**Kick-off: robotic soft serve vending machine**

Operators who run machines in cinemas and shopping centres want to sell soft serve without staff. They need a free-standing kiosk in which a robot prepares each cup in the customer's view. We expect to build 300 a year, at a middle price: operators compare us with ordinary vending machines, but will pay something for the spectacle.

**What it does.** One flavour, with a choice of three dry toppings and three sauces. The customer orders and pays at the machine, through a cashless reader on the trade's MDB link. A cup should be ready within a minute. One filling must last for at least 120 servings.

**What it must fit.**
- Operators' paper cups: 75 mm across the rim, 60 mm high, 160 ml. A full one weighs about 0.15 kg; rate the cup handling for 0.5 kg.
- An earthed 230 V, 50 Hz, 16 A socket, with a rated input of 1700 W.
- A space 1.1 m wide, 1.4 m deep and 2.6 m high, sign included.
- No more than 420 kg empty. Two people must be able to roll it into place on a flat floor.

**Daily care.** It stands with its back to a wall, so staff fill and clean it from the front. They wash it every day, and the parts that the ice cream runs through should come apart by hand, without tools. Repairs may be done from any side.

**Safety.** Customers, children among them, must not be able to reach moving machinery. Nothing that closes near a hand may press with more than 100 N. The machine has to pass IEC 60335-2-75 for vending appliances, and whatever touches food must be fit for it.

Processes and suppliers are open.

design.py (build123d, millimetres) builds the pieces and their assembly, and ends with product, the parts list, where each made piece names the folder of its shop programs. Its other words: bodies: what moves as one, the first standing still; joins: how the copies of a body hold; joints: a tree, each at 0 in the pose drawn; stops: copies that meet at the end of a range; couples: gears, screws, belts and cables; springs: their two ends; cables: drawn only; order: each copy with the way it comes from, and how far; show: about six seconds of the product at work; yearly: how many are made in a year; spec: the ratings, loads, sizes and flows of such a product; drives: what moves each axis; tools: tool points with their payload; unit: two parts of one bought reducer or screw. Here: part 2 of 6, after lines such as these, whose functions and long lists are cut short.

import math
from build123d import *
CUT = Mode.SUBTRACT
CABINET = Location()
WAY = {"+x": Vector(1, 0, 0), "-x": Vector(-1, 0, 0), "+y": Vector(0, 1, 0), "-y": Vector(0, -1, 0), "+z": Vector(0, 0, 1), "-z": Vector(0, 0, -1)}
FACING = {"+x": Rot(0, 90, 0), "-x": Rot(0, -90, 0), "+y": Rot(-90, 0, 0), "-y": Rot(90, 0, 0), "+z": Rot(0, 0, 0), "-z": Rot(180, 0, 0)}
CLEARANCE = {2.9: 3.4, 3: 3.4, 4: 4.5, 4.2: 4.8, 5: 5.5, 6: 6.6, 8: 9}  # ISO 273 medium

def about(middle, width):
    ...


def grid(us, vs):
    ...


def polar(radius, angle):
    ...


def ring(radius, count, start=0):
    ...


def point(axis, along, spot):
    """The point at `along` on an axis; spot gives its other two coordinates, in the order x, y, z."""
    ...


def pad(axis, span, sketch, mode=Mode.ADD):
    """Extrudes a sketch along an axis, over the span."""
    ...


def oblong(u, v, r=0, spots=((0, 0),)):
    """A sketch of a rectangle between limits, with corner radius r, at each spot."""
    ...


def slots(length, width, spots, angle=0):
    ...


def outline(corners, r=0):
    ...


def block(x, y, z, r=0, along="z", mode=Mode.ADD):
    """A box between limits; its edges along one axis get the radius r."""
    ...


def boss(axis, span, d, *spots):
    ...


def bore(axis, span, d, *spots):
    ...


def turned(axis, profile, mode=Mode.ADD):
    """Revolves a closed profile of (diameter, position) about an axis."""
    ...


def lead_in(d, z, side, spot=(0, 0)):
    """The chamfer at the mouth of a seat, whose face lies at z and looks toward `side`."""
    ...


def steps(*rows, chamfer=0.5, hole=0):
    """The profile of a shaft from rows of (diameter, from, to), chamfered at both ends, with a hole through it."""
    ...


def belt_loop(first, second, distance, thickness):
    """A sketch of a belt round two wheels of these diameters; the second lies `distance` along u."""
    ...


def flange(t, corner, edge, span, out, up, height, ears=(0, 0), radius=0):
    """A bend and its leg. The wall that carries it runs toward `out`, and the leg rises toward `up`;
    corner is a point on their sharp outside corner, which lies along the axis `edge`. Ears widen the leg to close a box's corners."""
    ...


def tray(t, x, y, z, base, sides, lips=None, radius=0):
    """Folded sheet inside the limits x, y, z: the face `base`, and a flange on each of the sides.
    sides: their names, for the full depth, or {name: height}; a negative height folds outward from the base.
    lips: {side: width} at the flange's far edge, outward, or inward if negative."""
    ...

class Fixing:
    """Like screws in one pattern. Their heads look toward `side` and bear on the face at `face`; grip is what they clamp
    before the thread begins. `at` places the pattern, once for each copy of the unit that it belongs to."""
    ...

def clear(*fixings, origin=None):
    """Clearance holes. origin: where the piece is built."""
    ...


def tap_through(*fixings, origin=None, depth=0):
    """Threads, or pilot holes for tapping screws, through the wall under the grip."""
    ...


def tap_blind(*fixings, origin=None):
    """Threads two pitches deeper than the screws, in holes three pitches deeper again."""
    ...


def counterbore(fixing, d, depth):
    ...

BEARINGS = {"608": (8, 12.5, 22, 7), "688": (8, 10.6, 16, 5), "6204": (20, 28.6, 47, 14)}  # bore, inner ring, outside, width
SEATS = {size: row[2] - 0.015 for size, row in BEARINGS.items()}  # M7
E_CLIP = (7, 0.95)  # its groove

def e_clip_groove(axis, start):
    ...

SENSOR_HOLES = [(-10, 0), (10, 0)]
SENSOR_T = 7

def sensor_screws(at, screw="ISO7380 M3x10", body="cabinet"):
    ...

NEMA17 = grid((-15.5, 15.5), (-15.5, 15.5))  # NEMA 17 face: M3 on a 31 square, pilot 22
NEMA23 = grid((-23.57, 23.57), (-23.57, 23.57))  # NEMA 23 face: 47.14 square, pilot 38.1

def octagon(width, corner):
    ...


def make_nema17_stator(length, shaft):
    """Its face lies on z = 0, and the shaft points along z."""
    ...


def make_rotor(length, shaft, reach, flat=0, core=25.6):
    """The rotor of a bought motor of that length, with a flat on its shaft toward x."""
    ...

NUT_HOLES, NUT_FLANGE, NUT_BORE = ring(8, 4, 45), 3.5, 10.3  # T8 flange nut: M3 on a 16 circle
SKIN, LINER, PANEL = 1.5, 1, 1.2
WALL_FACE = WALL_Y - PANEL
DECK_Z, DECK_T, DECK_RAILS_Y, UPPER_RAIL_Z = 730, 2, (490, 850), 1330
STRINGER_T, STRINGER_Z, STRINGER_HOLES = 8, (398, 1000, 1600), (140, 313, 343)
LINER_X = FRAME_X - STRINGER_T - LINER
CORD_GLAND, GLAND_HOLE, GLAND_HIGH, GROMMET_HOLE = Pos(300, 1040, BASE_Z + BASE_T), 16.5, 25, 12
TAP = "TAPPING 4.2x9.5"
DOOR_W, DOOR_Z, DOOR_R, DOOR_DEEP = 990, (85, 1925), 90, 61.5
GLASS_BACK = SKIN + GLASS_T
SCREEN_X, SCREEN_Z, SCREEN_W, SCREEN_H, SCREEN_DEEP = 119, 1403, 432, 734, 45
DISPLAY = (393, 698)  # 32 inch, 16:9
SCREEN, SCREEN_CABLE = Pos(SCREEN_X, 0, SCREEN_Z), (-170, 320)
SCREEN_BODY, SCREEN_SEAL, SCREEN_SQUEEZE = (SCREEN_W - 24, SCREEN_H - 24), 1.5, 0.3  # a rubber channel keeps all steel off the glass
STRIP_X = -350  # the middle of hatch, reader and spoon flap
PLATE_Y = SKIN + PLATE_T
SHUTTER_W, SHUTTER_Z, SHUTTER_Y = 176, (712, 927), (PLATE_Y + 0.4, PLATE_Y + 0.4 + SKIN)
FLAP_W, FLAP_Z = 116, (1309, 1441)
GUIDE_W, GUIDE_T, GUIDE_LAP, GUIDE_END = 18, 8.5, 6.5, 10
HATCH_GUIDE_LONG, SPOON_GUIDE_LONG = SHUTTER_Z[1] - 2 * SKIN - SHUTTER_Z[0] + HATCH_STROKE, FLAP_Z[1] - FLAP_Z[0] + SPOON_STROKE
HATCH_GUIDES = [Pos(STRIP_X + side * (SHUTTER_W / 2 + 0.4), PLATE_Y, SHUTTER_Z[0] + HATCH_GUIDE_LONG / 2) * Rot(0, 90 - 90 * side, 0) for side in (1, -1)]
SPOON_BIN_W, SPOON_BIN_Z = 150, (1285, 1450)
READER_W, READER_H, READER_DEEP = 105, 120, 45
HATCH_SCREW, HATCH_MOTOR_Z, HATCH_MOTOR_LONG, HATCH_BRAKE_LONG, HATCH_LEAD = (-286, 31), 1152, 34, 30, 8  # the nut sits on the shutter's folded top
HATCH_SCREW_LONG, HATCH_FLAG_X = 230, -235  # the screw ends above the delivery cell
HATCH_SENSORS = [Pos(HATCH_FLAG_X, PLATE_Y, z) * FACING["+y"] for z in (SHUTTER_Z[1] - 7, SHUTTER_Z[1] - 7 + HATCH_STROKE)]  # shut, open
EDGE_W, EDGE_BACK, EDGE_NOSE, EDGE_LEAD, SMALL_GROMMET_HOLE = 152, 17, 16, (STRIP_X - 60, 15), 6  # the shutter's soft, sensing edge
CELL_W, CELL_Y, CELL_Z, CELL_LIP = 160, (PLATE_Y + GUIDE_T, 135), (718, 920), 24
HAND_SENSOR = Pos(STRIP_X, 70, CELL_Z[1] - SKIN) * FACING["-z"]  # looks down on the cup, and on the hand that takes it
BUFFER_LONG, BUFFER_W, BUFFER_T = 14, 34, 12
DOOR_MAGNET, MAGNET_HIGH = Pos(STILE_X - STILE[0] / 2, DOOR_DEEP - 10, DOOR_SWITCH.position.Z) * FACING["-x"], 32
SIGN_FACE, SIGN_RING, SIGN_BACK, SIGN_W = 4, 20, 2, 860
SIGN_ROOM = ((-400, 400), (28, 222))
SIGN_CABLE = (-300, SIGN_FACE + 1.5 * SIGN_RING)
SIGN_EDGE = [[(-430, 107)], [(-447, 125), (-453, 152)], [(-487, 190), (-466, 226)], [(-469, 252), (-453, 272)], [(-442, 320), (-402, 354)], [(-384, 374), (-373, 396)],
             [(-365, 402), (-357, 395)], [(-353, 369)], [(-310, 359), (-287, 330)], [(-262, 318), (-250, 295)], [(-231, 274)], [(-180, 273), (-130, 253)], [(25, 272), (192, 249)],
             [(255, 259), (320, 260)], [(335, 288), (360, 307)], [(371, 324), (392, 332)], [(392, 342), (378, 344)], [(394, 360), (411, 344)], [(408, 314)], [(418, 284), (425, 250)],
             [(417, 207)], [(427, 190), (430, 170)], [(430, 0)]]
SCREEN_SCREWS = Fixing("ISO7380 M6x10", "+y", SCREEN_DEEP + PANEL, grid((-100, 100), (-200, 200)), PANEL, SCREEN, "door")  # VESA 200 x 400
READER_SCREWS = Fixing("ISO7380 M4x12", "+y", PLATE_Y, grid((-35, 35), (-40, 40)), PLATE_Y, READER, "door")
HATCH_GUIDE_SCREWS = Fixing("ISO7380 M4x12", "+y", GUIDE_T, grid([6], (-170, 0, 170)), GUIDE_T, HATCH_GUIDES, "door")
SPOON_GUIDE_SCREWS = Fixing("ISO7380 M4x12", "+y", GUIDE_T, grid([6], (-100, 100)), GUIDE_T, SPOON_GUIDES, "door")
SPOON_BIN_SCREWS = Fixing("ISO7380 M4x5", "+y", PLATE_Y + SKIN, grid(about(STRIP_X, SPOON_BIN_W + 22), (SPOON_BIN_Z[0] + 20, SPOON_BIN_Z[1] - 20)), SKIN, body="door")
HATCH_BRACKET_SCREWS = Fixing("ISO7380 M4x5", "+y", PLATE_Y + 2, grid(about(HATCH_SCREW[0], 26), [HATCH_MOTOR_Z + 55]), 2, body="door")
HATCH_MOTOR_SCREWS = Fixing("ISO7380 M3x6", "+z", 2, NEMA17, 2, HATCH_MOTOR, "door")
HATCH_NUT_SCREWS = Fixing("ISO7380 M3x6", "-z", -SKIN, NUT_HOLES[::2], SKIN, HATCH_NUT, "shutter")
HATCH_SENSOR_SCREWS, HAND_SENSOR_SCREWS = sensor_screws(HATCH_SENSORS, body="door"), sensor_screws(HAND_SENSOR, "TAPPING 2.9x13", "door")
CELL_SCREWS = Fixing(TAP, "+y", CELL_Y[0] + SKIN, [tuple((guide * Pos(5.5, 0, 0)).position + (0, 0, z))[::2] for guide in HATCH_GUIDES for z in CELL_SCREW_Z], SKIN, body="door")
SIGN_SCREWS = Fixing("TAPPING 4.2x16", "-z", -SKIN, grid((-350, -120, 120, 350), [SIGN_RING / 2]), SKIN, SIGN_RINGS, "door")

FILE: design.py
def make_monitor():
    with BuildPart() as monitor:
        seat = SKIN - SCREEN_SEAL + SCREEN_SQUEEZE
        block(about(0, SCREEN_W), (-3, seat), about(0, SCREEN_H), 8, "y")
        block(about(0, SCREEN_BODY[0]), (seat, SCREEN_DEEP), about(0, SCREEN_BODY[1]), 8, "y")
        block(about(0, DISPLAY[0] + 2), (-3, -1), about(0, DISPLAY[1] + 2), mode=CUT)
        tap_through(SCREEN_SCREWS, depth=12)
    return monitor.part


def make_touch_panel():
    with BuildPart() as panel:
        block(about(0, DISPLAY[0]), (-3, -1), about(0, DISPLAY[1]))
    return panel.part


def make_screen_seal():
    with BuildPart() as seal:
        (w, h), y = SCREEN_BODY, (SKIN - SCREEN_SEAL, GLASS_BACK + SCREEN_SEAL)
        for lip in ((y[0], SKIN), (GLASS_BACK, y[1])):
            block(about(0, SCREEN_W - 2), lip, about(0, SCREEN_H - 2), 8, "y")
        block(about(0, w + 2 * SCREEN_SEAL), y, about(0, h + 2 * SCREEN_SEAL), 8 + SCREEN_SEAL, "y")
        block(about(0, w), y, about(0, h), 8, "y", CUT)
    return seal.part


def make_screen_case():
    with BuildPart() as case:  # bears on the seal with its two long lips
        y = (GLASS_BACK + SCREEN_SEAL - SCREEN_SQUEEZE, SCREEN_DEEP + PANEL)
        deep = y[1] - y[0]
        tray(PANEL, about(0, SCREEN_W - 4), y, about(0, SCREEN_H - 4), "+y", {"-x": deep, "+x": deep, "-z": deep - 2, "+z": deep - 2}, {"-x": -9, "+x": -9})
        bore("y", (SCREEN_DEEP, SCREEN_DEEP + PANEL), 30, SCREEN_CABLE)
        clear(SCREEN_SCREWS)
    return case.part


def make_reader_base():
    with BuildPart() as base:
        block(about(0, READER_W - 2), (-READER_DEEP + 18, 0), about(0, READER_H - 2), 6, "y")
        block(about(-2, 62), (-READER_DEEP + 1, -READER_DEEP + 18), about(2, 74), 2, "y")  # its display
        tap_through(READER_SCREWS, depth=9)
    return base.part


def make_reader_bezel():
    with BuildPart() as bezel:
        y = (-READER_DEEP, -READER_DEEP + 18)
        block(about(0, READER_W), y, about(0, READER_H), 7, "y")
        fillet(bezel.faces().sort_by(Axis.Y)[0].edges(), 3)
        block(about(-2, 62), y, about(2, 74), 2, "y", CUT)
        bore("y", (y[0], y[0] + 10), 150, (0, -READER_H / 2 - 66))  # the thumb scoop at the card slot
        block(about(0, 58), (y[0], y[0] + 14), about(-45, 2), mode=CUT)
        block(about(42, 2), (y[0], y[0] + 12), about(0, READER_H), mode=CUT)  # swipe slot
        bore("y", (y[0], y[0] + 2), 7, (-2, 52))
        bore("y", (y[0], y[0] + 1), 3, *[(x, 45) for x in (-20, -8, 4, 16)])
    return bezel.part


def make_guide(length, fixing):
    """A strip with a rebate whose ends stop the slide."""
    with BuildPart() as guide:
        block((-GUIDE_LAP, GUIDE_W - GUIDE_LAP), (0, GUIDE_T), about(0, length + 2 * GUIDE_END))
        block((-2 * GUIDE_LAP, 0), (0, SKIN + 0.8), about(0, length), 2.5, "y", CUT)
        clear(fixing)
    return guide.part


def make_hatch_guide():
    with BuildPart() as guide:  # left and right are alike, so each has the cell's holes in both halves
        add(make_guide(HATCH_GUIDE_LONG, HATCH_GUIDE_SCREWS))
        for place in HATCH_GUIDES:
            tap_through(CELL_SCREWS, origin=place)
    return guide.part


def make_spoon_guide():
    return make_guide(SPOON_GUIDE_LONG, SPOON_GUIDE_SCREWS)


def make_shutter():
    with BuildPart() as shutter:
        top, tab = (SHUTTER_Z[1] - SKIN, SHUTTER_Z[1]), about(HATCH_SCREW[1], 26)
        tray(SKIN, about(STRIP_X, SHUTTER_W - 24), (SHUTTER_Y[0], tab[1]), (SHUTTER_Z[0] + 20, SHUTTER_Z[1]), "-y", "+z")
        block(about(STRIP_X, SHUTTER_W), SHUTTER_Y, (SHUTTER_Z[0], SHUTTER_Z[1] - 2 * SKIN), 3, "y")
        block((STRIP_X, HATCH_FLAG_X + 8), tab, top, 3)
        flange(SKIN, Vector(0, tab[0] - 2 * SKIN, top[1]), "x", about(HATCH_SENSORS[0].position.X, 10), WAY["-y"], WAY["-z"], 12)  # the end sensors' flag, 2.5 from them
        bore("z", top, 8.5, HATCH_SCREW)
        bore("z", top, SMALL_GROMMET_HOLE, EDGE_LEAD)
        clear(HATCH_NUT_SCREWS, origin=CABINET)
    return shutter.part


def make_hatch_bracket():
    with BuildPart() as bracket:
        z = HATCH_MOTOR_Z - 2
        tray(2, about(HATCH_SCREW[0], 44), (PLATE_Y, HATCH_SCREW[1] + 22), (z, HATCH_MOTOR_Z + 65), "-y", "-z")
        bore("z", (z, HATCH_MOTOR_Z), 22.5, HATCH_SCREW)
        block(about(HATCH_SCREW[0], 10), (HATCH_SCREW[1], DOOR_DEEP), (z, HATCH_MOTOR_Z), mode=CUT)  # the motor's screw slides in from behind
        clear(HATCH_BRACKET_SCREWS, HATCH_MOTOR_SCREWS, origin=CABINET)
    return bracket.part


def make_hatch_stator():
    with BuildPart() as stator:  # the brake on its back keeps the shutter from being pushed up
        add(make_nema17_stator(HATCH_MOTOR_LONG, 8))
        boss("z", (-HATCH_MOTOR_LONG - HATCH_BRAKE_LONG, -HATCH_MOTOR_LONG), 40)
    return stator.part


def make_safety_edge():
    """Switches at 10 N anywhere along it, and gives by 8 more while the shutter stops."""
    with BuildPart() as edge:
        (y0, y1), x, z = SHUTTER_Y, about(STRIP_X, EDGE_W), SHUTTER_Z[0]
        tip = z - EDGE_NOSE
        pad("x", x, outline([(y0, z), (y0, tip + 5), (y0 + 3, tip), (EDGE_BACK - 3, tip), (EDGE_BACK, tip + 5), (EDGE_BACK, z + 12), (y1, z + 12), (y1, z)]))
        pad("x", x, slots(11, 7, [((y0 + EDGE_BACK) / 2, z - EDGE_NOSE / 2)], 90), CUT)
    return edge.part


def make_small_grommet():
    with BuildPart() as grommet:
        turned("z", [(3.2, -1.5), (7, -1.5), (8, 0), (SMALL_GROMMET_HOLE, 0), (SMALL_GROMMET_HOLE, SKIN), (9, SKIN), (9, SKIN + 1), (8, SKIN + 1.5), (3.2, SKIN + 1.5)])
    return grommet.part


def make_delivery_cell():
    """Shuts the customer out of the chamber. The cup rises into it through the floor, and the arm through a slot."""
    with BuildPart() as cell:
        deep, clear_of_edge, cup = CELL_Y[1] - CELL_Y[0], CELL_Y[1] - EDGE_BACK - 2, (STRIP_X, SWING_Y - ARM_LONG)
        tray(SKIN, about(STRIP_X, CELL_W), CELL_Y, CELL_Z, "+y", {"-x": deep, "+x": deep, "-z": clear_of_edge, "+z": clear_of_edge}, {"-x": CELL_LIP, "+x": CELL_LIP})
        bore("z", (CELL_Z[0], CELL_Z[0] + SKIN), CUP_RING[1] + 5, cup)
        block(about(STRIP_X, ARM_W + 10), (cup[1], CELL_Y[1]), (CELL_Z[0] - 10, SWING.position.Z + ARM_TOP + LIFT_RANGE[1] + 6), 5, "y", CUT)
        bore("z", (CELL_Z[1] - SKIN, CELL_Z[1]), 7, tuple(HAND_SENSOR.position)[:2])
        bore("y", (CELL_Y[0], CELL_Y[0] + SKIN), 9, *[tuple(place.position)[::2] for place in HATCH_GUIDE_SCREWS.places])  # room for their heads
        clear(CELL_SCREWS)
        tap_through(HAND_SENSOR_SCREWS, origin=CABINET)
    return cell.part


def make_door_magnet():
    with BuildPart() as magnet:  # stands beside the safety switch when the door is shut
        block(about(0, 30), about(0, 12), (0, MAGNET_HIGH), 2)
        bore("z", (0, SENSOR_T), CLEARANCE[3], *SENSOR_HOLES)
        bore("z", (SENSOR_T, MAGNET_HIGH), 6, *SENSOR_HOLES)
    return magnet.part


def make_spoon_flap():
    with BuildPart() as flap:
        block(about(STRIP_X, FLAP_W), SHUTTER_Y, FLAP_Z, 3, "y")
    return flap.part


def make_spoon_bin():
    with BuildPart() as spoons:
        deep = DOOR_DEEP - 2 - PLATE_Y  # its top leaves a slot for the flap, too narrow for a finger
        tray(SKIN, about(STRIP_X, SPOON_BIN_W), (PLATE_Y, PLATE_Y + deep), SPOON_BIN_Z, "+y", {"-x": deep, "+x": deep, "-z": deep, "+z": deep - GUIDE_T - 1}, {"-x": 19, "+x": 19})
        clear(SPOON_BIN_SCREWS)
    return spoons.part


def sign_outline():
    with BuildSketch() as sketch:
        with BuildLine():
            here = (-SIGN_W / 2, 0)
            for stroke in SIGN_EDGE + [[here]]:
                (Line if len(stroke) == 1 else ThreePointArc)(here, *stroke)
                here = stroke[-1]
        make_face()
    return sketch.sketch


def make_sign_face():
    with BuildPart() as face:
        pad("y", (0, SIGN_FACE), sign_outline())
    return face.part


def make_sign_ring():
    with BuildPart() as frame:
        pad("y", (0, SIGN_RING), sign_outline())
        block(SIGN_ROOM[0], (0, SIGN_RING), SIGN_ROOM[1], 20, "y", CUT)
        bore("z", (0, SIGN_ROOM[1][0]), 8, (SIGN_CABLE[0], SIGN_RING / 2))
        tap_through(SIGN_SCREWS)
    return frame.part


def make_sign_back():
    with BuildPart() as back:
        pad("y", (0, SIGN_BACK), sign_outline())
    return back.part


# ---------------------------------------------------------------- rail: the carriage's axis

RAIL_Y, RAIL_HIGH = 328, 453
RAIL = Pos(0, RAIL_Y, RAIL_HIGH)
BEAM_X, BEAM_W, BEAM_H, BEAM_GROOVE, BEAM_WEB = 386, 40, 44, 28, 24
BEAM_TOP = BEAM_H / 2
CARRIER_X, TRAVEL_X = -220, (-355, 300)  # where the carriage stands, and its ends
BLOCK_LONG, BLOCK_TOP = 60, BEAM_TOP + 28  # 15 mm profile rail: block 34 wide, 28 high, M4 at 26 x 26
GUIDE_RAIL_X = (TRAVEL_X[0] - BLOCK_LONG / 2, TRAVEL_X[1] + BLOCK_LONG / 2)
GUIDE_RAIL_HOLES = [(sum(GUIDE_RAIL_X) / 2 + 60 * (k - 5.5), 0) for k in range(12)]
BUFFERS = [RAIL * Pos(x, 0, BEAM_TOP) for x in (GUIDE_RAIL_X[0] - BUFFER_LONG / 2, GUIDE_RAIL_X[1] + BUFFER_LONG / 2)]
PULLEY_X, X_PULLEY_D, X_BELT_W, X_BELT_T = 414, 30.7, 15, 2.2  # HTD 5M, 20 teeth: 100 mm a turn
X_FEED = 100
ENDS = [RAIL * Rot(0, 0, turn) * Pos(PULLEY_X, 0, 0) for turn in (0, 180)]  # motor end, idler end
END_X, END_W, END_GAP = (BEAM_X - PULLEY_X, 32), 58, 20
END_HOLES = grid((-15.5, 15.5), (-23.5, 23.5))
TOWER_H, TOWER_W, X_MOTOR_LONG, X_SHAFT_TOP = 56, 57, 76, 54
X_MOTOR = ENDS[0] * Pos(0, 0, BEAM_TOP + TOWER_H) * FACING["-z"]
X_BEARING_Z = (-BEAM_TOP, BEAM_TOP - BEARINGS["608"][3])
X_BEARINGS = [ENDS[0] * Pos(0, 0, z) for z in X_BEARING_Z]
X_CLIP = ENDS[0] * Pos(0, 0, -BEAM_TOP - E_CLIP[1])
IDLER_D, IDLER_TAKE_UP = 10, 4  # two screws draw the idler's shaft this far either way, three of the belt's teeth in all
COUPLING_SCREWS = [(8.5, X_SHAFT_TOP - 8), (8.5, X_SHAFT_TOP + 11)]
BRACKET_T = 3
X_HOME = RAIL * Pos(-300, BEAM_W / 2, BEAM_TOP - 4) * FACING["+y"]

GUIDE_RAIL_SCREWS = Fixing("ISO4762 M4x16", "+z", BEAM_TOP + 9.7, GUIDE_RAIL_HOLES, 9.7, RAIL)
BUFFER_SCREWS = Fixing("ISO4762 M4x20", "+z", BUFFER_T, [(0, 0)], BUFFER_T, BUFFERS)
END_SCREWS = Fixing("ISO4762 M4x70", "+x", END_X[1], grid((-15.5, 15.5), (-18, 18)), END_X[1] - END_X[0], ENDS)
END_FOOT_SCREWS = Fixing("ISO4762 M4x12", "-z", -BEAM_TOP - BRACKET_T, END_HOLES, BRACKET_T, ENDS)
TOWER_SCREWS = Fixing("ISO4762 M4x60", "+z", BEAM_TOP + TOWER_H - 5, END_HOLES, TOWER_H - 5, ENDS[0])
X_MOTOR_SCREWS = Fixing("ISO4762 M4x12", "-z", -5, NEMA23, 5, X_MOTOR)
RAIL_WALL_SCREWS = Fixing("ISO7380 M5x10", "-x", LINER_X - PULLEY_X - BRACKET_T, [(y - RAIL_Y, STRINGER_Z[0] - RAIL_HIGH) for y in STRINGER_HOLES[1:]], BRACKET_T + LINER, ENDS)
X_PULLEY_SCREW = Fixing("ISO4026 M4x10", "-x", -13.5, [(0, 0)], 0, ENDS[0], "carriage motor")
JACK_SCREWS = Fixing("ISO4762 M4x35", "+x", END_X[1], grid([0], (-16, 16)), END_X[1] - IDLER_D / 2, ENDS[1])
X_HOME_SCREWS = sensor_screws(X_HOME, "ISO7380 M3x12")


def make_beam():
    with BuildPart() as beam:  # an extrusion with a groove for each run of the belt
        a, b, c, d = BEAM_W / 2, BEAM_TOP, BEAM_WEB / 2, BEAM_GROOVE / 2
        half = [(a, -b), (a, -d), (c, -d), (c, d), (a, d), (a, b)]
        pad("x", (-BEAM_X, BEAM_X), outline(half + [(-y, -z) for y, z in half], 0.8))
        block((-BEAM_X, BEAM_X), about(0, BEAM_WEB - 9), about(0, BEAM_GROOVE), 2, "x", CUT)
        tap_through(GUIDE_RAIL_SCREWS, BUFFER_SCREWS, origin=RAIL, depth=b - d)
        tap_blind(END_SCREWS, X_HOME_SCREWS, origin=RAIL)
    return beam.part


def make_guide_rail():
    with BuildPart() as rail:
        block(GUIDE_RAIL_X, about(0, 15), (BEAM_TOP, BEAM_TOP + 15))
        for side in (-1, 1):
            block(GUIDE_RAIL_X, (side * 5.5, side * 8), (BEAM_TOP + 5, BEAM_TOP + 9), mode=CUT)
        clear(GUIDE_RAIL_SCREWS)
        counterbore(GUIDE_RAIL_SCREWS, 7.5, 6)
    return rail.part


def make_guide_block():
    with BuildPart() as runner:
        x = about(0, BLOCK_LONG)
        block(x, about(RAIL_Y, 34), (RAIL_HIGH + BEAM_TOP + 4.3, RAIL_HIGH + BLOCK_TOP))
        block(x, about(RAIL_Y, 15.1), (RAIL_HIGH + BEAM_TOP + 8.95, RAIL_HIGH + BEAM_TOP + 15.05), mode=CUT)
        block(x, about(RAIL_Y, 11.1), (RAIL_HIGH + BEAM_TOP, RAIL_HIGH + BEAM_TOP + 9), mode=CUT)
        block(x, about(RAIL_Y, 15.1), (RAIL_HIGH + BEAM_TOP, RAIL_HIGH + BEAM_TOP + 5.05), mode=CUT)
        tap_through(SADDLE_SCREWS, depth=6)
    return runner.part


def make_buffer():
    with BuildPart() as buffer:
        block(about(0, BUFFER_LONG), about(0, BUFFER_W), (0, BUFFER_T), 2)
        clear(BUFFER_SCREWS)
    return buffer.part


def pulley_fork():
    block(END_X, about(0, END_W), about(0, BEAM_H))
    block((END_X[0] - 10, 25), about(0, END_W), about(0, END_GAP), 5.5, "y", CUT)
    clear(END_SCREWS)
    bore("z", about(0, BEAM_H), 4, *END_HOLES)


def make_end_block():
    with BuildPart() as end:
        pulley_fork()
        bore("z", about(0, BEAM_H), 18)
        for z, face, side in zip(X_BEARING_Z, (-BEAM_TOP, BEAM_TOP), ("-z", "+z")):
            bore("z", (z, z + BEARINGS["608"][3]), SEATS["608"])
            lead_in(SEATS["608"], face, side)
    return end.part


def make_idler_block():
    with BuildPart() as end:
        pulley_fork()
        pad("z", about(0, BEAM_H), slots(IDLER_D + 0.1 + 2 * IDLER_TAKE_UP, IDLER_D + 0.1, [(0, 0)]), CUT)
        clear(JACK_SCREWS)
        tap_through(BUFFER_SCREWS, origin=ENDS[1], depth=BEAM_TOP - END_GAP / 2)
    return end.part


def make_rail_bracket():
    with BuildPart() as bracket:
        wall, top, low = LINER_X - PULLEY_X, -BEAM_TOP, STRINGER_Z[0] - RAIL_HIGH - 12
        tray(BRACKET_T, (END_X[0], wall), about(0, 84), (low, top), "+z", "+x -y +y")
        pad("y", about(0, 84), outline([(END_X[0], top - 18), (wall - 18, low), (END_X[0], low)]), CUT)
        bore("z", (top - BRACKET_T, top), 20)
        pad("z", (top - BRACKET_T, top), slots(CLEARANCE[4] + 5, CLEARANCE[4], END_HOLES), CUT)  # they take up the welded frame's error in width
        clear(RAIL_WALL_SCREWS)
    return bracket.part


def make_coupling_housing():
    with BuildPart() as tower:
        z = (BEAM_TOP, BEAM_TOP + TOWER_H)
        block(about(0, TOWER_W), about(0, TOWER_W), z, 3)
        bore("z", z, 38.2)
        bore("y", (-TOWER_W / 2, 0), 12, (0, X_SHAFT_TOP))  # a window on the coupling
        bore("y", (0, TOWER_W / 2), 7, *COUPLING_SCREWS)  # a straight key reaches both clamp screws
        clear(TOWER_SCREWS)
        counterbore(TOWER_SCREWS, 7.5, 5)
        tap_blind(X_MOTOR_SCREWS, origin=ENDS[0])
    return tower.part


def make_drive_shaft():
    with BuildPart() as shaft:
        turned("z", steps((8, -BEAM_TOP - 3, BEAM_TOP), (11, BEAM_TOP, BEAM_TOP + 3), (8, BEAM_TOP + 3, X_SHAFT_TOP)))
        e_clip_groove("z", -BEAM_TOP - E_CLIP[1])
        block((-5, -3.5), about(0, 8), about(0, 10), mode=CUT)
    return shaft.part


def make_idler_shaft():
    with BuildPart() as shaft:  # it doesn't turn
        turned("z", steps((IDLER_D, 0.5 - BEAM_TOP, BEAM_TOP - 0.5)))
        tap_through(JACK_SCREWS, depth=IDLER_D)
    return shaft.part


def make_idler_sleeve():
    with BuildPart() as sleeve:  # the inner rings of the idler's own bearings
        end = END_GAP / 2 - 0.1
        turned("z", steps((14, -end, -6), (17, -6, 6), (14, 6, end), hole=IDLER_D + 0.04))
    return sleeve.part


def pulley_rim(*hole):
    turned("z", [(36, -9.5), (36, -8.3), (X_PULLEY_D, -8.3), (X_PULLEY_D, 8.3), (36, 8.3), (36, 9.5), *hole])  # the teeth are left off


def make_idler_pulley():
    with BuildPart() as pulley:
        pulley_rim((14.1, 9.5), (14.1, 6.1), (17.2, 6.1), (17.2, -6.1), (14.1, -6.1), (14.1, -9.5))
    return pulley.part


def make_rail_pulley():
    with BuildPart() as pulley:
        pulley_rim((8.02, 9.5), (8.02, -9.5))
        bore("x", (-18, 0), 4)
    return pulley.part


def make_rail_belt():
    with BuildPart() as belt:  # an open toothed belt whose ends meet under the clamp, drawn as a plain loop
        pad("z", about(0, X_BELT_W), Pos(-PULLEY_X, 0) * belt_loop(X_PULLEY_D, X_PULLEY_D, 2 * PULLEY_X, X_BELT_T))
    return belt.part


def make_coupling():
    with BuildPart() as coupling:
        turned("z", steps((25, X_SHAFT_TOP - 13.5, X_SHAFT_TOP + 16.5), hole=8))
        block((0, 13), about(0, 1), (X_SHAFT_TOP - 13.5, X_SHAFT_TOP + 16.5), mode=CUT)
        bore("y", (6, 13), 5.8, *COUPLING_SCREWS)  # the heads of its own two screws lie here
    return coupling.part


def make_nema23_stator():
    with BuildPart() as stator:
        block(about(0, 56.4), about(0, 56.4), (-5, 0), 4)
        block(about(0, 56.4), about(0, 56.4), (-X_MOTOR_LONG, -5), 4)
        pad("z", (-X_MOTOR_LONG, -5), oblong((-5, 5), (-5, 5), 4, NEMA23), CUT)
        pad("z", (-X_MOTOR_LONG, -5), oblong((-5, 5), (-5, 5), 0, [(1.15 * u, 1.15 * v) for u, v in NEMA23]), CUT)
        boss("z", (0, 1.6), 38.1)
        bore("z", (-5, 0), 5, *NEMA23)
        bore("z", (-X_MOTOR_LONG + 4, 1.6), 8.1)
        bore("z", (-X_MOTOR_LONG + 8, -8), 36)
    return stator.part


def make_nema23_rotor():
    return make_rotor(X_MOTOR_LONG, 8, 21, core=35.6)


# ---------------------------------------------------------------- carriage, lift and arm

CARRIER = Pos(CARRIER_X, 0, 0)
SADDLE_Z = (RAIL_HIGH + BLOCK_TOP, RAIL_HIGH + BLOCK_TOP + 8)
UPRIGHT_W, UPRIGHT_Y, UPRIGHT_Z = 50, (282, 294), (296, 736)
BACK_Y, BACK_X, BACK_Z = (UPRIGHT_Y[1], UPRIGHT_Y[1] + 10), (-27, 68), (400, SADDLE_Z[0])  # it stays clear of the idler block while the buffer gives
BELT_Y = (RAIL_Y - X_PULLEY_D / 2 - X_BELT_T, RAIL_Y - X_PULLEY_D / 2)
CLAMP_X, CLAMP_Y, CLAMP_T, CLAMP_TEETH = (-6, BACK_X[1]), BELT_Y[1] - 0.4, 3, 7  # the clamp squeezes the belt by 0.4, and holds so many teeth of each end
FLAG_Y, FLAG_BLADE = X_HOME.position.Y + SENSOR_T + 3, about(X_HOME.position.X - TRAVEL_X[0], 20)  # covers the home sensor at the left end
FOOT_X, FOOT_Y, FOOT_Z = 85, (254, 310), (UPRIGHT_Z[0] - 10, UPRIGHT_Z[0])
FOOT_MID = sum(FOOT_Y) / 2

FOOT_COVERS = [CARRIER * Pos(0, FOOT_MID, 0) * Rot(0, 0, turn) for turn in (0, 180)]
FOOT_COVER_X, FOOT_COVER_W, FOOT_COVER_TOP = (30, FOOT_X + LINER), FOOT_Y[1] - FOOT_Y[0] + 2 * LINER + 0.4, 368
CROSSING, HOME_LEAD = (263, 354), (-45, 278.5)  # cable ways from cover to cover and from the lift's sensor
LIFT_RANGE, LIFT_LEAD = (-40, 160), 4
LIFT_SCREW, LIFT_MOTOR_AT, LIFT_MOTOR_LONG = (15, 269), (58, FOOT_MID), 48
SPINDLE = CARRIER * Pos(*LIFT_SCREW, 0)
LIFT_MOTOR = CARRIER * Pos(*LIFT_MOTOR_AT, FOOT_Z[1]) * FACING["-z"]
LIFT_PULLEY_D, LIFT_PULLEY_Z = 12.2, FOOT_Z[0] - 16  # GT2, 20 teeth
LIFT_SPAN = Vector(LIFT_MOTOR_AT) - Vector(LIFT_SCREW)
LIFT_TAKE_UP = (-4.5, 0.8)  # the motor slides in along x until the belt goes over the pulleys' flanges, and out to tension it
SLIDER_X, SLIDER_Y, SLIDER_Z = (-27, 28), (250, 269), (470, 515)
MINI_RAIL_X, MINI_RAIL_Z = -13, (SLIDER_Z[0] + LIFT_RANGE[0], SLIDER_Z[1] + LIFT_RANGE[1])
MINI_RAIL_HOLES = [(MINI_RAIL_X, MINI_RAIL_Z[0] + 10 + 25 * k) for k in range(10)]  # 12 mm miniature rail: M3 at 25
TOP_BLOCK_Y, TOP_BLOCK_Z = (256, UPRIGHT_Y[0]), (MINI_RAIL_Z[1], UPRIGHT_Z[1])
# ISO 2338 dowels line the screw's two bearings up with the rail, which lies against two more
DOWEL, DOWEL_TIGHT, DOWEL_FREE = (4, 12), 3.99, 4.1
FOOT_DOWELS, TOP_DOWELS = grid((-11, 17), [sum(UPRIGHT_Y) / 2]), grid([0], (TOP_BLOCK_Z[0] + 18, TOP_BLOCK_Z[1] - 9))
RAIL_DOWELS = grid([MINI_RAIL_X - 6 - DOWEL[0] / 2], (MINI_RAIL_Z[0] + 22, MINI_RAIL_Z[1] - 22))
DOWELS = ([CARRIER * Pos(x, y, UPRIGHT_Z[0] - DOWEL[1] / 2) for x, y in FOOT_DOWELS]
          + [CARRIER * Pos(x, UPRIGHT_Y[0] - proud, z) * FACING["+y"] for spots, proud in ((RAIL_DOWELS, 2.5), (TOP_DOWELS, DOWEL[1] / 2)) for x, z in spots])
LOW_STOP_Z = (MINI_RAIL_Z[0] - 14, MINI_RAIL_Z[0])
LOW_STOP = CARRIER * Pos(MINI_RAIL_X - 1, UPRIGHT_Y[0], sum(LOW_STOP_Z) / 2) * FACING["-y"] * Rot(0, 0, 90)  # under the guide block; the nut's flange passes beside it
PLATE_W, LIFT_T, LIFT_Z = 88, 3, (385, 640)
HOUSING_Y, HOUSING_LOW = 160, 495
SWING_Y, ARM_LONG, SWING_RANGE, STATION_TURN = 200, 130, (-15, 140), 135
SWING = CARRIER * Pos(0, SWING_Y, LIFT_Z[1] - LIFT_T)
SWING_HOLES, SWING_HOME_LEAD = ring(14, 4, 45), (30, SWING_Y - 28)
HUB_D, HUB_Z, ARM_W, ARM_T, CUP_RING = 28, (6, 21), 28, 4, (68, 88)
ARM_TOP = HUB_Z[1] + ARM_T
CUP_D, CUP_FOOT, CUP_H, CUP_SEAT = 72, 56, 60, 45  # 160 ml paper cup; the ring holds it this far above its foot
CUP_LINE_Y = round(SWING_Y - polar(ARM_LONG, STATION_TURN)[0])
LIFT_HOME = CARRIER * Pos(-8, UPRIGHT_Y[0], 405) * FACING["-y"]
SWING_HOME = CARRIER * Pos(0, SWING_HOME_LEAD[1], LIFT_Z[1])
LIFT_NUT = SPINDLE * Pos(0, 0, SLIDER_Z[0] - NUT_FLANGE)

SADDLE_SCREWS = Fixing("ISO4762 M4x12", "+z", SADDLE_Z[1], grid((-13, 13), about(RAIL_Y, 26)), 8, CARRIER, "carriage")
FLAG_SCREWS = Fixing("ISO7380 M3x8", "+y", FLAG_Y + SKIN, grid((8, 22), [sum(SADDLE_Z) / 2]), SKIN, CARRIER, "carriage")
BACK_SCREWS = Fixing("ISO4762 M4x16", "+z", SADDLE_Z[1], grid((-22, 0, 22), [sum(BACK_Y) / 2]), 8, CARRIER, "carriage")
UPRIGHT_SCREWS = Fixing("ISO7380 M5x20", "+y", BACK_Y[1], grid((4, 17), (420, 490)), 10, CARRIER, "carriage")
CLAMP_SEAT = BACK_Y[1] + 1.2  # the screws' heads lie on two steps of the belt block, so that their tips run right through the clamp
CLAMP_SCREWS = Fixing("ISO4762 M3x10", "-y", CLAMP_SEAT, grid(about(sum(CLAMP_X) / 2, 50), about(RAIL_HIGH, 21)), CLAMP_Y - CLAMP_SEAT, CARRIER, "carriage")
BELT_BLOCK_SCREWS = Fixing("ISO4762 M4x16", "-y", BACK_Y[0], grid((49, 61), [RAIL_HIGH]), BACK_Y[1] - BACK_Y[0], CARRIER, "carriage")
FOOT_SCREWS = Fixing("ISO4762 M5x20", "-z", FOOT_Z[0], grid((-18, -4), [sum(UPRIGHT_Y) / 2]), 10, CARRIER, "carriage")
FOOT_COVER_SCREWS = Fixing("ISO7380 M3x8", "+x", FOOT_COVER_X[1], grid((-8, 8), [sum(FOOT_Z) / 2]), LINER, FOOT_COVERS, "carriage")
LIFT_MOTOR_SCREWS = Fixing("ISO7380 M3x14", "+z", 10, NEMA17, 10, LIFT_MOTOR, "carriage")
MINI_RAIL_SCREWS = Fixing("ISO4762 M3x10", "-y", UPRIGHT_Y[0] - 4.5, MINI_RAIL_HOLES, 4.5, CARRIER, "carriage")
TOP_BLOCK_SCREWS = Fixing("ISO7380 M4x35", "-y", TOP_BLOCK_Y[0], grid((-17, 17), (TOP_BLOCK_Z[0] + 24, TOP_BLOCK_Z[1] - 9)), TOP_BLOCK_Y[1] - TOP_BLOCK_Y[0], CARRIER, "carriage")
LOW_STOP_SCREWS = Fixing("ISO4762 M4x20", "+z", BUFFER_T, [(0, 0)], BUFFER_T, LOW_STOP, "carriage")
LIFT_HOME_SCREWS = sensor_screws(LIFT_HOME, "ISO7380 M3x12", "carriage")
SLIDER_SCREWS = Fixing("ISO4762 M3x25", "-y", SLIDER_Y[0] - LIFT_T, grid(about(MINI_RAIL_X, 20), about(sum(SLIDER_Z) / 2, 20)), SLIDER_Y[1] - SLIDER_Y[0] + LIFT_T, CARRIER, "lift")
LIFT_NUT_SCREWS = Fixing("ISO7380 M3x10", "-z", 0, NUT_HOLES, NUT_FLANGE, LIFT_NUT, "lift")
SWING_SCREWS = Fixing("ISO7380 M3x8", "+z", LIFT_T, SWING_HOLES, LIFT_T, SWING, "lift")
SWING_HOME_SCREWS = sensor_screws(SWING_HOME, body="lift")
HOUSING_SCREWS = [Fixing("ISO7380 M3x5", way, side * (PLATE_W / 2 + LINER), grid([SLIDER_Y[0] - 17], (HOUSING_LOW + 20, LIFT_Z[1] - 25)), LINER, CARRIER, "lift") for side, way in ((1, "+x"), (-1, "-x"))]
HUB_SCREW = Fixing("ISO4026 M4x10", "+x", 13.5, [(0, 12)], 0, SWING, "arm")
ARM_SCREWS = Fixing("ISO7380 M3x10", "+z", ARM_TOP, ring(9.5, 3, 60), ARM_T, SWING, "arm")
SPINDLE_PULLEY_SCREW = Fixing("ISO4026 M3x4", "+x", 8, [(0, LIFT_PULLEY_Z + 12.5)], 0, SPINDLE, "lift screw")
COLLAR_SCREW = Fixing("ISO4026 M3x4", "+x", 8, [(0, FOOT_Z[1] + 4.5)], 0, SPINDLE, "lift screw")
MOTOR_PULLEY_SCREW = Fixing("ISO4026 M3x4", "+x", 6, [(0, LIFT_PULLEY_Z + 12.5)], 0, CARRIER * Pos(*LIFT_MOTOR_AT, 0), "lift motor")


def make_saddle():
    with BuildPart() as saddle:
        block(about(0, BLOCK_LONG), (BACK_Y[0], FLAG_Y), SADDLE_Z, 3)
        clear(SADDLE_SCREWS, BACK_SCREWS)
        tap_blind(FLAG_SCREWS)
    return saddle.part


def make_home_flag():
    with BuildPart() as flag:
        (x0, x1), top, low = FLAG_BLADE, SADDLE_Z[1], X_HOME.position.Z - 8
        pad("y", (FLAG_Y, FLAG_Y + SKIN), outline([(2, top), (2, top - 12), (x0, top - 12), (x0, low), (x1, low), (x1, top)], 2))
        clear(FLAG_SCREWS)
    return flag.part


def make_back_plate():
    with BuildPart() as plate:
        block(BACK_X, BACK_Y, BACK_Z, 3, "y")
        bore("y", BACK_Y, 6, *CLAMP_SCREWS.spots)  # room for their heads
        clear(UPRIGHT_SCREWS, BELT_BLOCK_SCREWS)
        tap_blind(BACK_SCREWS)
    return plate.part


def make_belt_block():
    with BuildPart() as seat:  # the belt's ends are clamped to it in the open, before the carrier goes on
        block(CLAMP_X, (BACK_Y[1], CLAMP_Y), about(RAIL_HIGH, BEAM_GROOVE - 1), 2, "y")
        block(CLAMP_X, (BELT_Y[0], CLAMP_Y), about(RAIL_HIGH, X_BELT_W + 0.6), mode=CUT)  # the clamp is drawn up on the lands beside the belt
        for z in about(RAIL_HIGH, BEAM_GROOVE - 3):
            block(CLAMP_X, (BACK_Y[1], CLAMP_SEAT), about(z, 10), mode=CUT)
        clear(CLAMP_SCREWS)
        tap_through(BELT_BLOCK_SCREWS)
    return seat.part


def make_belt_clamp():
    with BuildPart() as clamp:
        block(CLAMP_X, (CLAMP_Y, CLAMP_Y + CLAMP_T), about(RAIL_HIGH, BEAM_GROOVE - 1), 2, "y")
        pad("y", (CLAMP_Y, CLAMP_Y + CLAMP_T), slots(X_BELT_W + 1, 3, [(sum(CLAMP_X) / 2 + 5 * (k + 0.5), RAIL_HIGH) for k in range(-CLAMP_TEETH, CLAMP_TEETH)], 90), CUT)  # HTD 5M
        tap_through(CLAMP_SCREWS)
    return clamp.part


def make_upright():
    with BuildPart() as upright:
        block(about(0, UPRIGHT_W), UPRIGHT_Y, UPRIGHT_Z)
        tap_through(UPRIGHT_SCREWS, MINI_RAIL_SCREWS, TOP_BLOCK_SCREWS, LOW_STOP_SCREWS, LIFT_HOME_SCREWS, origin=CARRIER, depth=UPRIGHT_Y[1] - UPRIGHT_Y[0])
        tap_blind(FOOT_SCREWS)
        bore("y", UPRIGHT_Y, DOWEL_TIGHT, *RAIL_DOWELS, *TOP_DOWELS)
        bore("z", (UPRIGHT_Z[0], UPRIGHT_Z[0] + 8), DOWEL_TIGHT, *FOOT_DOWELS)
    return upright.part


def make_dowel():
    with BuildPart() as dowel:
        turned("z", steps((DOWEL[0], 0, DOWEL[1]), chamfer=0.4))
    return dowel.part


def make_foot_plate():
    with BuildPart() as foot:
        block((-FOOT_X, FOOT_X), FOOT_Y, FOOT_Z, 3)
        bore("z", FOOT_Z, 18, LIFT_SCREW)
        bore("z", (FOOT_Z[1] - BEARINGS["608"][3], FOOT_Z[1]), SEATS["608"], LIFT_SCREW)
        lead_in(SEATS["608"], FOOT_Z[1], "+z", LIFT_SCREW)
        (x, y), (inward, outward) = LIFT_MOTOR_AT, LIFT_TAKE_UP
        for width, spots in ((22.1, [(0, 0)]), (CLEARANCE[3], NEMA17)):  # the motor's pilot and screws
            pad("z", FOOT_Z, slots(width + outward - inward, width, [(x + (inward + outward) / 2 + u, y + v) for u, v in spots]), CUT)
        bore("z", FOOT_Z, DOWEL_FREE, *FOOT_DOWELS)
        clear(FOOT_SCREWS, origin=CARRIER)
        tap_blind(FOOT_COVER_SCREWS, origin=CARRIER)
    return foot.part


def foot_cover():
    tray(LINER, (FOOT_COVER_X[0] + LINER, FOOT_COVER_X[1]), about(0, FOOT_COVER_W), (FOOT_Z[0], FOOT_COVER_TOP), "+x", "-y +y +z")
    clear(FOOT_COVER_SCREWS)


def make_cover_wall():
    with BuildPart() as wall:  # closes the side of a foot cover that faces the upright
        block(about(0, LINER), about(FOOT_MID, FOOT_COVER_W), (FOOT_Z[1] + 0.5, FOOT_COVER_TOP), 1, "x")
        bore("x", about(0, LINER), GROMMET_HOLE, CROSSING)
    return wall.part


def make_motor_cover():
    with BuildPart() as cover:
        foot_cover()
        bore("x", (FOOT_X, FOOT_COVER_X[1]), GLAND_HOLE, (0, CROSSING[1]))
    return cover.part


def make_junction_cover():
    with BuildPart() as cover:
        foot_cover()
        bore("y", (-FOOT_COVER_W / 2, 0), GLAND_HOLE, (-JUNCTION_GLAND[0], JUNCTION_GLAND[1]))
        bore("z", (FOOT_COVER_TOP - LINER, FOOT_COVER_TOP), GROMMET_HOLE, (-HOME_LEAD[0], FOOT_MID - HOME_LEAD[1]))
    return cover.part


def make_mini_rail():
    with BuildPart() as rail:
        block(about(MINI_RAIL_X, 12), (UPRIGHT_Y[0] - 8, UPRIGHT_Y[0]), MINI_RAIL_Z)
        for side in (-1, 1):
            block((MINI_RAIL_X + side * 5, MINI_RAIL_X + side * 7), (UPRIGHT_Y[0] - 6, UPRIGHT_Y[0] - 4), MINI_RAIL_Z, mode=CUT)
        clear(MINI_RAIL_SCREWS)
        counterbore(MINI_RAIL_SCREWS, 6, 4)
    return rail.part


def make_mini_block():
    with BuildPart() as runner:
        y = UPRIGHT_Y[0]
        block(about(MINI_RAIL_X, 27), (SLIDER_Y[1], y - 3), SLIDER_Z)
        block(about(MINI_RAIL_X, 12.1), (y - 8.05, y - 5.95), SLIDER_Z, mode=CUT)
        block(about(MINI_RAIL_X, 10.1), (y - 6, y - 4), SLIDER_Z, mode=CUT)
        block(about(MINI_RAIL_X, 12.1), (y - 4.05, y), SLIDER_Z, mode=CUT)
        tap_through(SLIDER_SCREWS, depth=4)
    return runner.part


def make_top_block():
    with BuildPart() as top:
        block(about(1.5, UPRIGHT_W + 3), TOP_BLOCK_Y, TOP_BLOCK_Z, 3, "y")
        bore("z", (TOP_BLOCK_Z[0], TOP_BLOCK_Z[0] + BEARINGS["688"][3]), SEATS["688"], LIFT_SCREW)
        lead_in(SEATS["688"], TOP_BLOCK_Z[0], "-z", LIFT_SCREW)
        bore("z", (TOP_BLOCK_Z[0], TOP_BLOCK_Z[0] + 12), 13, LIFT_SCREW)
        bore("y", (TOP_BLOCK_Y[1] - 8, TOP_BLOCK_Y[1]), DOWEL_FREE, *TOP_DOWELS)
        clear(TOP_BLOCK_SCREWS)
    return top.part


def make_lift_screw():
    with BuildPart() as screw:  # Tr8 x 4
        turned("z", steps((8, LIFT_PULLEY_Z, TOP_BLOCK_Z[0] + 7)))
    return screw.part


def make_screw_collar():
    with BuildPart() as collar:
        z = FOOT_Z[1]
        turned("z", [(8.02, z), (12, z), (12, z + 1), (16, z + 1), (16, z + 8), (8.02, z + 8)])
        bore("x", (0, 8), 3, *COLLAR_SCREW.spots)
    return collar.part


def make_lift_pulley(hole):
    with BuildPart() as pulley:  # its teeth are left off
        z = LIFT_PULLEY_Z
        top = [(12, z + 15.5), (12, z + 19), (hole + 0.02, z + 19)] if hole == 8 else [(hole + 0.02, z + 15.5)]
        turned("z", [(hole + 0.02, z), (16, z), (16, z + 1.5), (LIFT_PULLEY_D, z + 1.5), (LIFT_PULLEY_D, z + 8.5), (16, z + 8.5), (16, z + 15.5), *top])
        bore("x", (0, 8), 3, (0, z + 12.5))
    return pulley.part


def make_lift_belt():
    with BuildPart() as belt:
        pad("z", about(LIFT_PULLEY_Z + 5, 6), Rot(0, 0, -LIFT_SPAN.get_signed_angle(WAY["+x"], WAY["+z"])) * belt_loop(LIFT_PULLEY_D, LIFT_PULLEY_D, LIFT_SPAN.length, 1.4))
    return belt.part


def make_slider():
    with BuildPart() as slider:
        (x0, x1), (y0, y1), lug = SLIDER_X, SLIDER_Y, (LIFT_SCREW[0] - 12.5, UPRIGHT_Y[0] - 1.5)
        pad("z", SLIDER_Z, outline([(x0, y0), (x1, y0), (x1, lug[1]), lug, (lug[0], y1), (x0, y1)]))
        bore("z", SLIDER_Z, NUT_BORE, LIFT_SCREW)
        clear(SLIDER_SCREWS)
        tap_blind(LIFT_NUT_SCREWS, origin=CARRIER)
    return slider.part


def make_lift_plate():
    with BuildPart() as plate:
        tray(LIFT_T, about(0, PLATE_W), (HOUSING_Y + 2, SLIDER_Y[0]), LIFT_Z, "+y", {"-x": 24, "+x": 24, "+z": SLIDER_Y[0] - HOUSING_Y - 2})
        bore("z", (LIFT_Z[1] - LIFT_T, LIFT_Z[1]), 22.2, (0, SWING_Y))
        bore("z", (LIFT_Z[1] - LIFT_T, LIFT_Z[1]), 10, (SWING_HOME_LEAD[0] - 2, SWING_HOME_LEAD[1]))
        pad("y", (SLIDER_Y[0] - LIFT_T, SLIDER_Y[0]), slots(14, 4, grid((-22, 22), [LIFT_Z[0] + 10])), CUT)
        clear(SLIDER_SCREWS, SWING_SCREWS, origin=CARRIER)
        tap_through(SWING_HOME_SCREWS, *HOUSING_SCREWS, origin=CARRIER, depth=LIFT_T)
    return plate.part


def make_lift_housing():
    with BuildPart() as housing:
        deep = SLIDER_Y[0] - HOUSING_Y
        tray(LINER, about(0, PLATE_W + 2 * LINER), (HOUSING_Y, SLIDER_Y[0]), (HOUSING_LOW, LIFT_Z[1]), "-y", {"-x": deep - 8, "+x": deep - 8, "-z": deep - 25})
        bore("x", (PLATE_W / 2, PLATE_W / 2 + LINER), GLAND_HOLE, HOUSING_GLAND)
        clear(*HOUSING_SCREWS)
    return housing.part


def make_swing_case():
    with BuildPart() as case:
        boss("z", (0, 2), 22)
        boss("z", (-28, 0), 36)
        pad("z", (-68, -28), octagon(42.3, 4))
        tap_through(SWING_SCREWS, depth=7)
        bore("z", (-64, 2), 8.1)
        bore("z", (-60, -8), 20)
    return case.part


def make_swing_output():
    return make_rotor(68, 8, 20, 14, 19.6)


def make_arm_hub():
    with BuildPart() as hub:
        turned("z", steps((HUB_D, *HUB_Z), hole=8))
        bore("x", (0, HUB_D / 2), 4, *HUB_SCREW.spots)
        tap_blind(ARM_SCREWS)
    return hub.part


def make_cup_arm():
    with BuildPart() as arm:
        z = (HUB_Z[1], ARM_TOP)
        boss("z", z, HUB_D + 8)
        block(about(0, ARM_W), (-ARM_LONG, 0), z)
        boss("z", z, CUP_RING[1], (0, -ARM_LONG))
        fillet([e for e in arm.edges().filter_by(Axis.Z) if abs(abs(e.center().X) - ARM_W / 2) < 0.01], 8)
        bore("z", z, CUP_RING[0], (0, -ARM_LONG))
        clear(ARM_SCREWS)
    return arm.part


def make_cup():
    with BuildPart() as cup:
        turned("z", [(0, 4), (CUP_FOOT - 1, 4), (CUP_FOOT - 1, 0), (CUP_FOOT, 0), (CUP_D - 0.8, CUP_H - 3), (CUP_D + 3, CUP_H - 3), (CUP_D + 3, CUP_H), (CUP_D - 1, CUP_H), (CUP_FOOT + 0.2, 4.6), (0, 4.6)])
    return cup.part


CARRIER_GROMMETS = [CARRIER * Pos(side * (FOOT_COVER_X[0] + LINER + 0.1), *CROSSING) * FACING[way] for side, way in ((1, "-x"), (-1, "+x"))] + [CARRIER * Pos(*HOME_LEAD, FOOT_COVER_TOP - LINER - 0.1)]
JUNCTION_GLAND, WALL_GLAND, HOUSING_GLAND = (-58, 342), (372, 390), (205, 545)
LONG_COIL = (CARRIER * Pos(point("y", FOOT_MID + FOOT_COVER_W / 2, JUNCTION_GLAND)) * FACING["+y"], Pos(point("y", WALL_FACE, WALL_GLAND)) * FACING["-y"])
SHORT_COIL = (CARRIER * Pos(FOOT_COVER_X[1], FOOT_MID, CROSSING[1]) * FACING["+x"] * Rot(0, 0, 90), CARRIER * Pos(PLATE_W / 2 + LINER, *HOUSING_GLAND) * FACING["+x"])


def mouth(gland, beyond=0):
    return (gland * Pos(0, 0, GLAND_HIGH + beyond)).position


def make_coiled_cable(first, second, wire, radius, turns):
    """From the mouth of one gland to that of another; its tails leave the coil along a tangent."""
    a, b = (mouth(gland, radius + wire) for gland in (first, second))
    aside = Plane(first).z_dir.cross(b - a).normalized()
    a, b = a - aside * radius, b - aside * radius * math.cos(2 * math.pi * turns)
    frame, count = Plane(a, x_dir=aside - (b - a) * aside.dot(b - a) / (b - a).length ** 2, z_dir=b - a), round(8 * turns)
    with BuildPart() as cord:
        windings = [frame.from_local_coords((*polar(radius, 45 * k), (b - a).length * k / count)) for k in range(count + 1)]
        path = Edge.make_spline([mouth(first), mouth(first, wire), *windings, mouth(second, wire), mouth(second)])
        with BuildSketch(Plane(path @ 0, z_dir=path % 0)) as section:
            Circle(wire / 2)
        sweep(section.sketch, Wire([path.trim(4 * k / count, 4 * (k + 1) / count) for k in range(count // 4)]))
    return cord.part


# ---------------------------------------------------------------- freezer; its origin is the middle of the cylinder's mouth

HEAD_X, HEAD_Y, HEAD_Z = 140, 335, 822
FREEZER = Pos(HEAD_X, HEAD_Y, HEAD_Z)
FACE_W, FACE_Z, FACE_T = 168, (-60, 260), 8
FREEZER_OPENING = (about(HEAD_X, FACE_W + 12), (HEAD_Z + FACE_Z[0] - 6, HEAD_Z + FACE_Z[1] + 6))
BORE, BARREL_D, BARREL_LONG = 95, 101.6, 260  # 2 litres with the rear cover's recess
JACKET_D, JACKET_WALL, JACKET_PORTS = 114.3, 2, (3.2, 10)
CYLINDER_HELIX = (4, BARREL_D / 2 + 2.1, 22, 10)  # wire, radius, pitch, turns
COVER_Y, RECESS = (BARREL_LONG, BARREL_LONG + 50), 26
SEAL_BORE, SEAL_GROOVE, SEAL_FREE, SEAL_FITTED, SEAL_BODY = 18, 19, 10.5, 9, 6  # V-ring V-20S: its bore is stretched onto a seat of 19 to 21; 10.5 wide when free, 9 +-0.8 when fitted
SEAL_Y = (COVER_Y[0] + RECESS - SEAL_FITTED, COVER_Y[0] + RECESS - SEAL_FITTED + SEAL_BODY)
POCKET_D, POCKET = 6.2, (22, COVER_Y[0] + RECESS + 5)  # the cylinder's thermistor lies 2 behind the product
CYLINDER_PROBE, CYLINDER_PROBE_LONG = FREEZER * Pos(*POCKET, 0) * FACING["+x"], 40
FEED_Y, FEED_D, FEED_WALL = BARREL_LONG + 14, 19, 1.5
STUDS = grid((-60, 60), (-35, 35))
BODY_X, BODY_Y, BODY_Z, BODY_T = 180, (73, 480), (DECK_Z + DECK_T - HEAD_Z, 433), 2  # the freezer's own frame
FRONT_T, BEARING_PLATE_T = 3, 3
HOUSING_FACE = COVER_Y[1] + BEARING_PLATE_T
HOUSING_FLANGE, BEATER_BEARINGS_Y = 12, (335, 371)
WEEP_D, WEEP_Y = 8, HOUSING_FACE + HOUSING_FLANGE / 2  # what passes the seal runs out here, through a hose to the drip tray
HOUSING_END = BEATER_BEARINGS_Y[1] + BEARINGS["6204"][3]
PULLEY_Y, PULLEY_W, BIG_PULLEY, SMALL_PULLEY, RIBBED_BELT = HOUSING_END + 20, 26, 280, 40, (19, 3.5)  # PJ8, 7:1
KEY, KEY_LONG, SHAFT_D, TANG, FORK_D = 6, 25, 20, 12, 34
FORK_Y, BEATER_PILOT = (COVER_Y[1] + 2, COVER_Y[1] + 16), (10, 8)  # the pilot behind the tang centres the beater in the spindle
HUB_Y = (HOUSING_END, PULLEY_Y + 18)
MOTOR_Z, MOTOR_FOOT, MOTOR_FOOT_T = 300, 80, 9  # IEC 80 B3: feet 125 x 100, shaft 19 x 40, 50 from the feet
BEATER_MOTOR = Pos(HEAD_X, HEAD_Y + PULLEY_Y - 20, MOTOR_Z)  # at the shaft's shoulder
MOUNT_T, MOUNT_W, MOUNT_Y = 4, 170, (-175, -25)
MOUNT_PLAY = 0.8  # the coated plate slides between the base's coated cheeks until the screws draw them in
BEATER_HELIX, HELIX_Y = (10, 41.5, 80, 3), 18  # wire, radius, pitch, turns: it runs 1 from the wall, and begins 5 from the head
SPIDER_T, SPIDER_REACH, TONGUE = 8, 37, 10
# One at each half turn of the helix, with a blade on its other end.
SPIDERS = [FREEZER * Pos(0, HELIX_Y + BEATER_HELIX[2] * (k / 2 + 0.25), 0) * Rot(0, 180 * (k + 1), 0) for k in range(2 * BEATER_HELIX[3])]
BLADE_T, BLADE_LONG, BLADE_HEEL, BLADE_SLOT = 5, 50, 14, (SPIDER_T + 0.6, TONGUE + 3)
BLADE_EDGE = -math.sqrt((BORE / 2) ** 2 - (SPIDER_REACH + BLADE_T) ** 2)  # it lies on the wall, and leads when the helix drives toward the head
PUSHER, PUSHER_T = FREEZER * Pos(0, HELIX_Y, 0) * Rot(0, 0, -25), 4
HOPPER_X, HOPPER_Y, HOPPER_Z, HOPPER_R = 135, about(FEED_Y, 350), (208, BODY_Z[1] + SKIN), 30
MIX_LEVEL, HOPPER_WALL_Z = 195, (HOPPER_Z[0], HOPPER_Z[1] + 12)  # 18 litres; the rim stands above the deck and locates the lid
FILLER, FILLER_D = (-85, 150), 80
HOPPER_ENDS = [FREEZER * Pos(0, y, 0) for y in (HOPPER_Y[0] - SKIN, HOPPER_Y[1])]
FOAM, FOAM_WAYS = 20, (10, *[polar(68, turn) for turn in (30, 90, 150)])  # it runs through the freezer's front, up to the face plate
LID_Z = (HOPPER_Z[1], HOPPER_Z[1] + 20)
AGITATOR = FREEZER * Pos(0, FEED_Y - 85, LID_Z[1]) * FACING["-z"]
AGITATOR_D, AGITATOR_LONG = 14, 225
PROBE = FREEZER * Pos(80, FEED_Y + 110, LID_Z[1])
COPPER_TUBE, HOPPER_COIL_R, DISCHARGE_R = (8, 0.8), 18, 30
HOPPER_COIL = [(x, y, HOPPER_Z[0] - 4) for x, y in ((-85, 468), (-85, 125), (-35, 125), (-35, 420), (35, 420), (35, 125), (85, 125), (85, 468))]
HEAD_T, BOSS_T, VALVE_W, VALVE_Z, VALVE_D = 20, 32, 52, (-60, 46), 26
VALVE_Y = CUP_LINE_Y - HEAD_Y
VALVE_MOUTH_D, VALVE_MOUTH_ANGLE = 28, 60  # a cone leads the piston's O-rings into the bore
VALVE_MOUTH_DEEP = (VALVE_MOUTH_D - VALVE_D) / 2 / math.tan(math.radians(VALVE_MOUTH_ANGLE / 2))
VALVE = FREEZER * Pos(0, VALVE_Y, 0)
PORT_D, PISTON_Z, PISTON_RINGS, DRAW = 19, (-57, 80), (-52, -5), 28
PORT_Z = (PORT_D - BORE) / 2  # level with the cylinder's floor, so that it drains dry
BUSH_D, BUSH_BORE, BUSH_Y = 18, 12.2, (-6, 8)
PISTON_GROOVE, HEAD_GROOVE = (21, 4), ((103, 111.4), 2.4)  # for O-rings of 3
PIN_Z, ACTUATOR_Z = 68, (116, 250)
NOZZLE_FLANGE, NOZZLE_SPIGOT, NOZZLE_LONG = (50, 3), 2.5, 10
FASCIA_X, FASCIA_Y, FASCIA_Z = (-41, 316), 370, (740, 932)
SHROUD_W, SHROUD_LOW = 214, -80
CONTROL_X, CONTROL_Y, CONTROL_Z = (-62, 338), 256, (FASCIA_Z[1], 1120)
KEYPAD = Pos(HEAD_X, CONTROL_Y, 1026) * FACING["-y"]
HEAD_SWITCH_LEAD, HEAD_MAGNET, HEAD_MAGNET_D = [(62, 58)], (55, -7, 43), 6
HEAD_SWITCH = FREEZER * Pos(point("y", 0, *HEAD_SWITCH_LEAD)) * FACING["-y"]

FREEZER_SCREWS = Fixing("ISO7380 M5x8", "-z", BODY_Z[0] - DECK_T, grid(about(0, 2 * BODY_X - 28), (100, 260, 430)), DECK_T, FREEZER)
FRONT_SCREWS = Fixing(TAP, "-y", BODY_Y[0] - FRONT_T, grid(about(0, 2 * BODY_X - 28), (-60, 10, 80)), FRONT_T, FREEZER)
BEARING_PLATE_SCREWS = [Fixing("ISO7380 M5x8", way, side * BODY_X, grid([COVER_Y[1] + 20], (-60, 10, 80)), BODY_T, FREEZER) for side, way in ((1, "+x"), (-1, "-x"))]
HOPPER_DECK_SCREWS = Fixing(TAP, "+z", HOPPER_Z[1], grid(about(0, 2 * BODY_X - 20), (100, FEED_Y, 450)), SKIN, FREEZER)
BEARING_SCREWS = Fixing("ISO4762 M6x25", "+y", HOUSING_FACE + HOUSING_FLANGE, ring(44, 4, 45), HOUSING_FLANGE + BEARING_PLATE_T, FREEZER)
PULLEY_SCREW = Fixing("ISO4762 M8x20", "+y", HUB_Y[1] + 3, [(0, 0)], 4, FREEZER, "beater")
ACTUATOR_SCREWS = Fixing("ISO7380 M5x10", "-y", -4, grid((-32, 32), (135, 235)), 4, FREEZER)
PISTON_SCREW = Fixing("KNURLED M4x25", "-y", -13, [(0, PIN_Z)], 19, VALVE, "piston")
NOZZLE_SCREWS = Fixing("KNURLED M3x10", "-z", VALVE_Z[0] - NOZZLE_FLANGE[1], [(-21, 0), (21, 0)], NOZZLE_FLANGE[1], VALVE)  # their heads pass the nozzle's body by 1
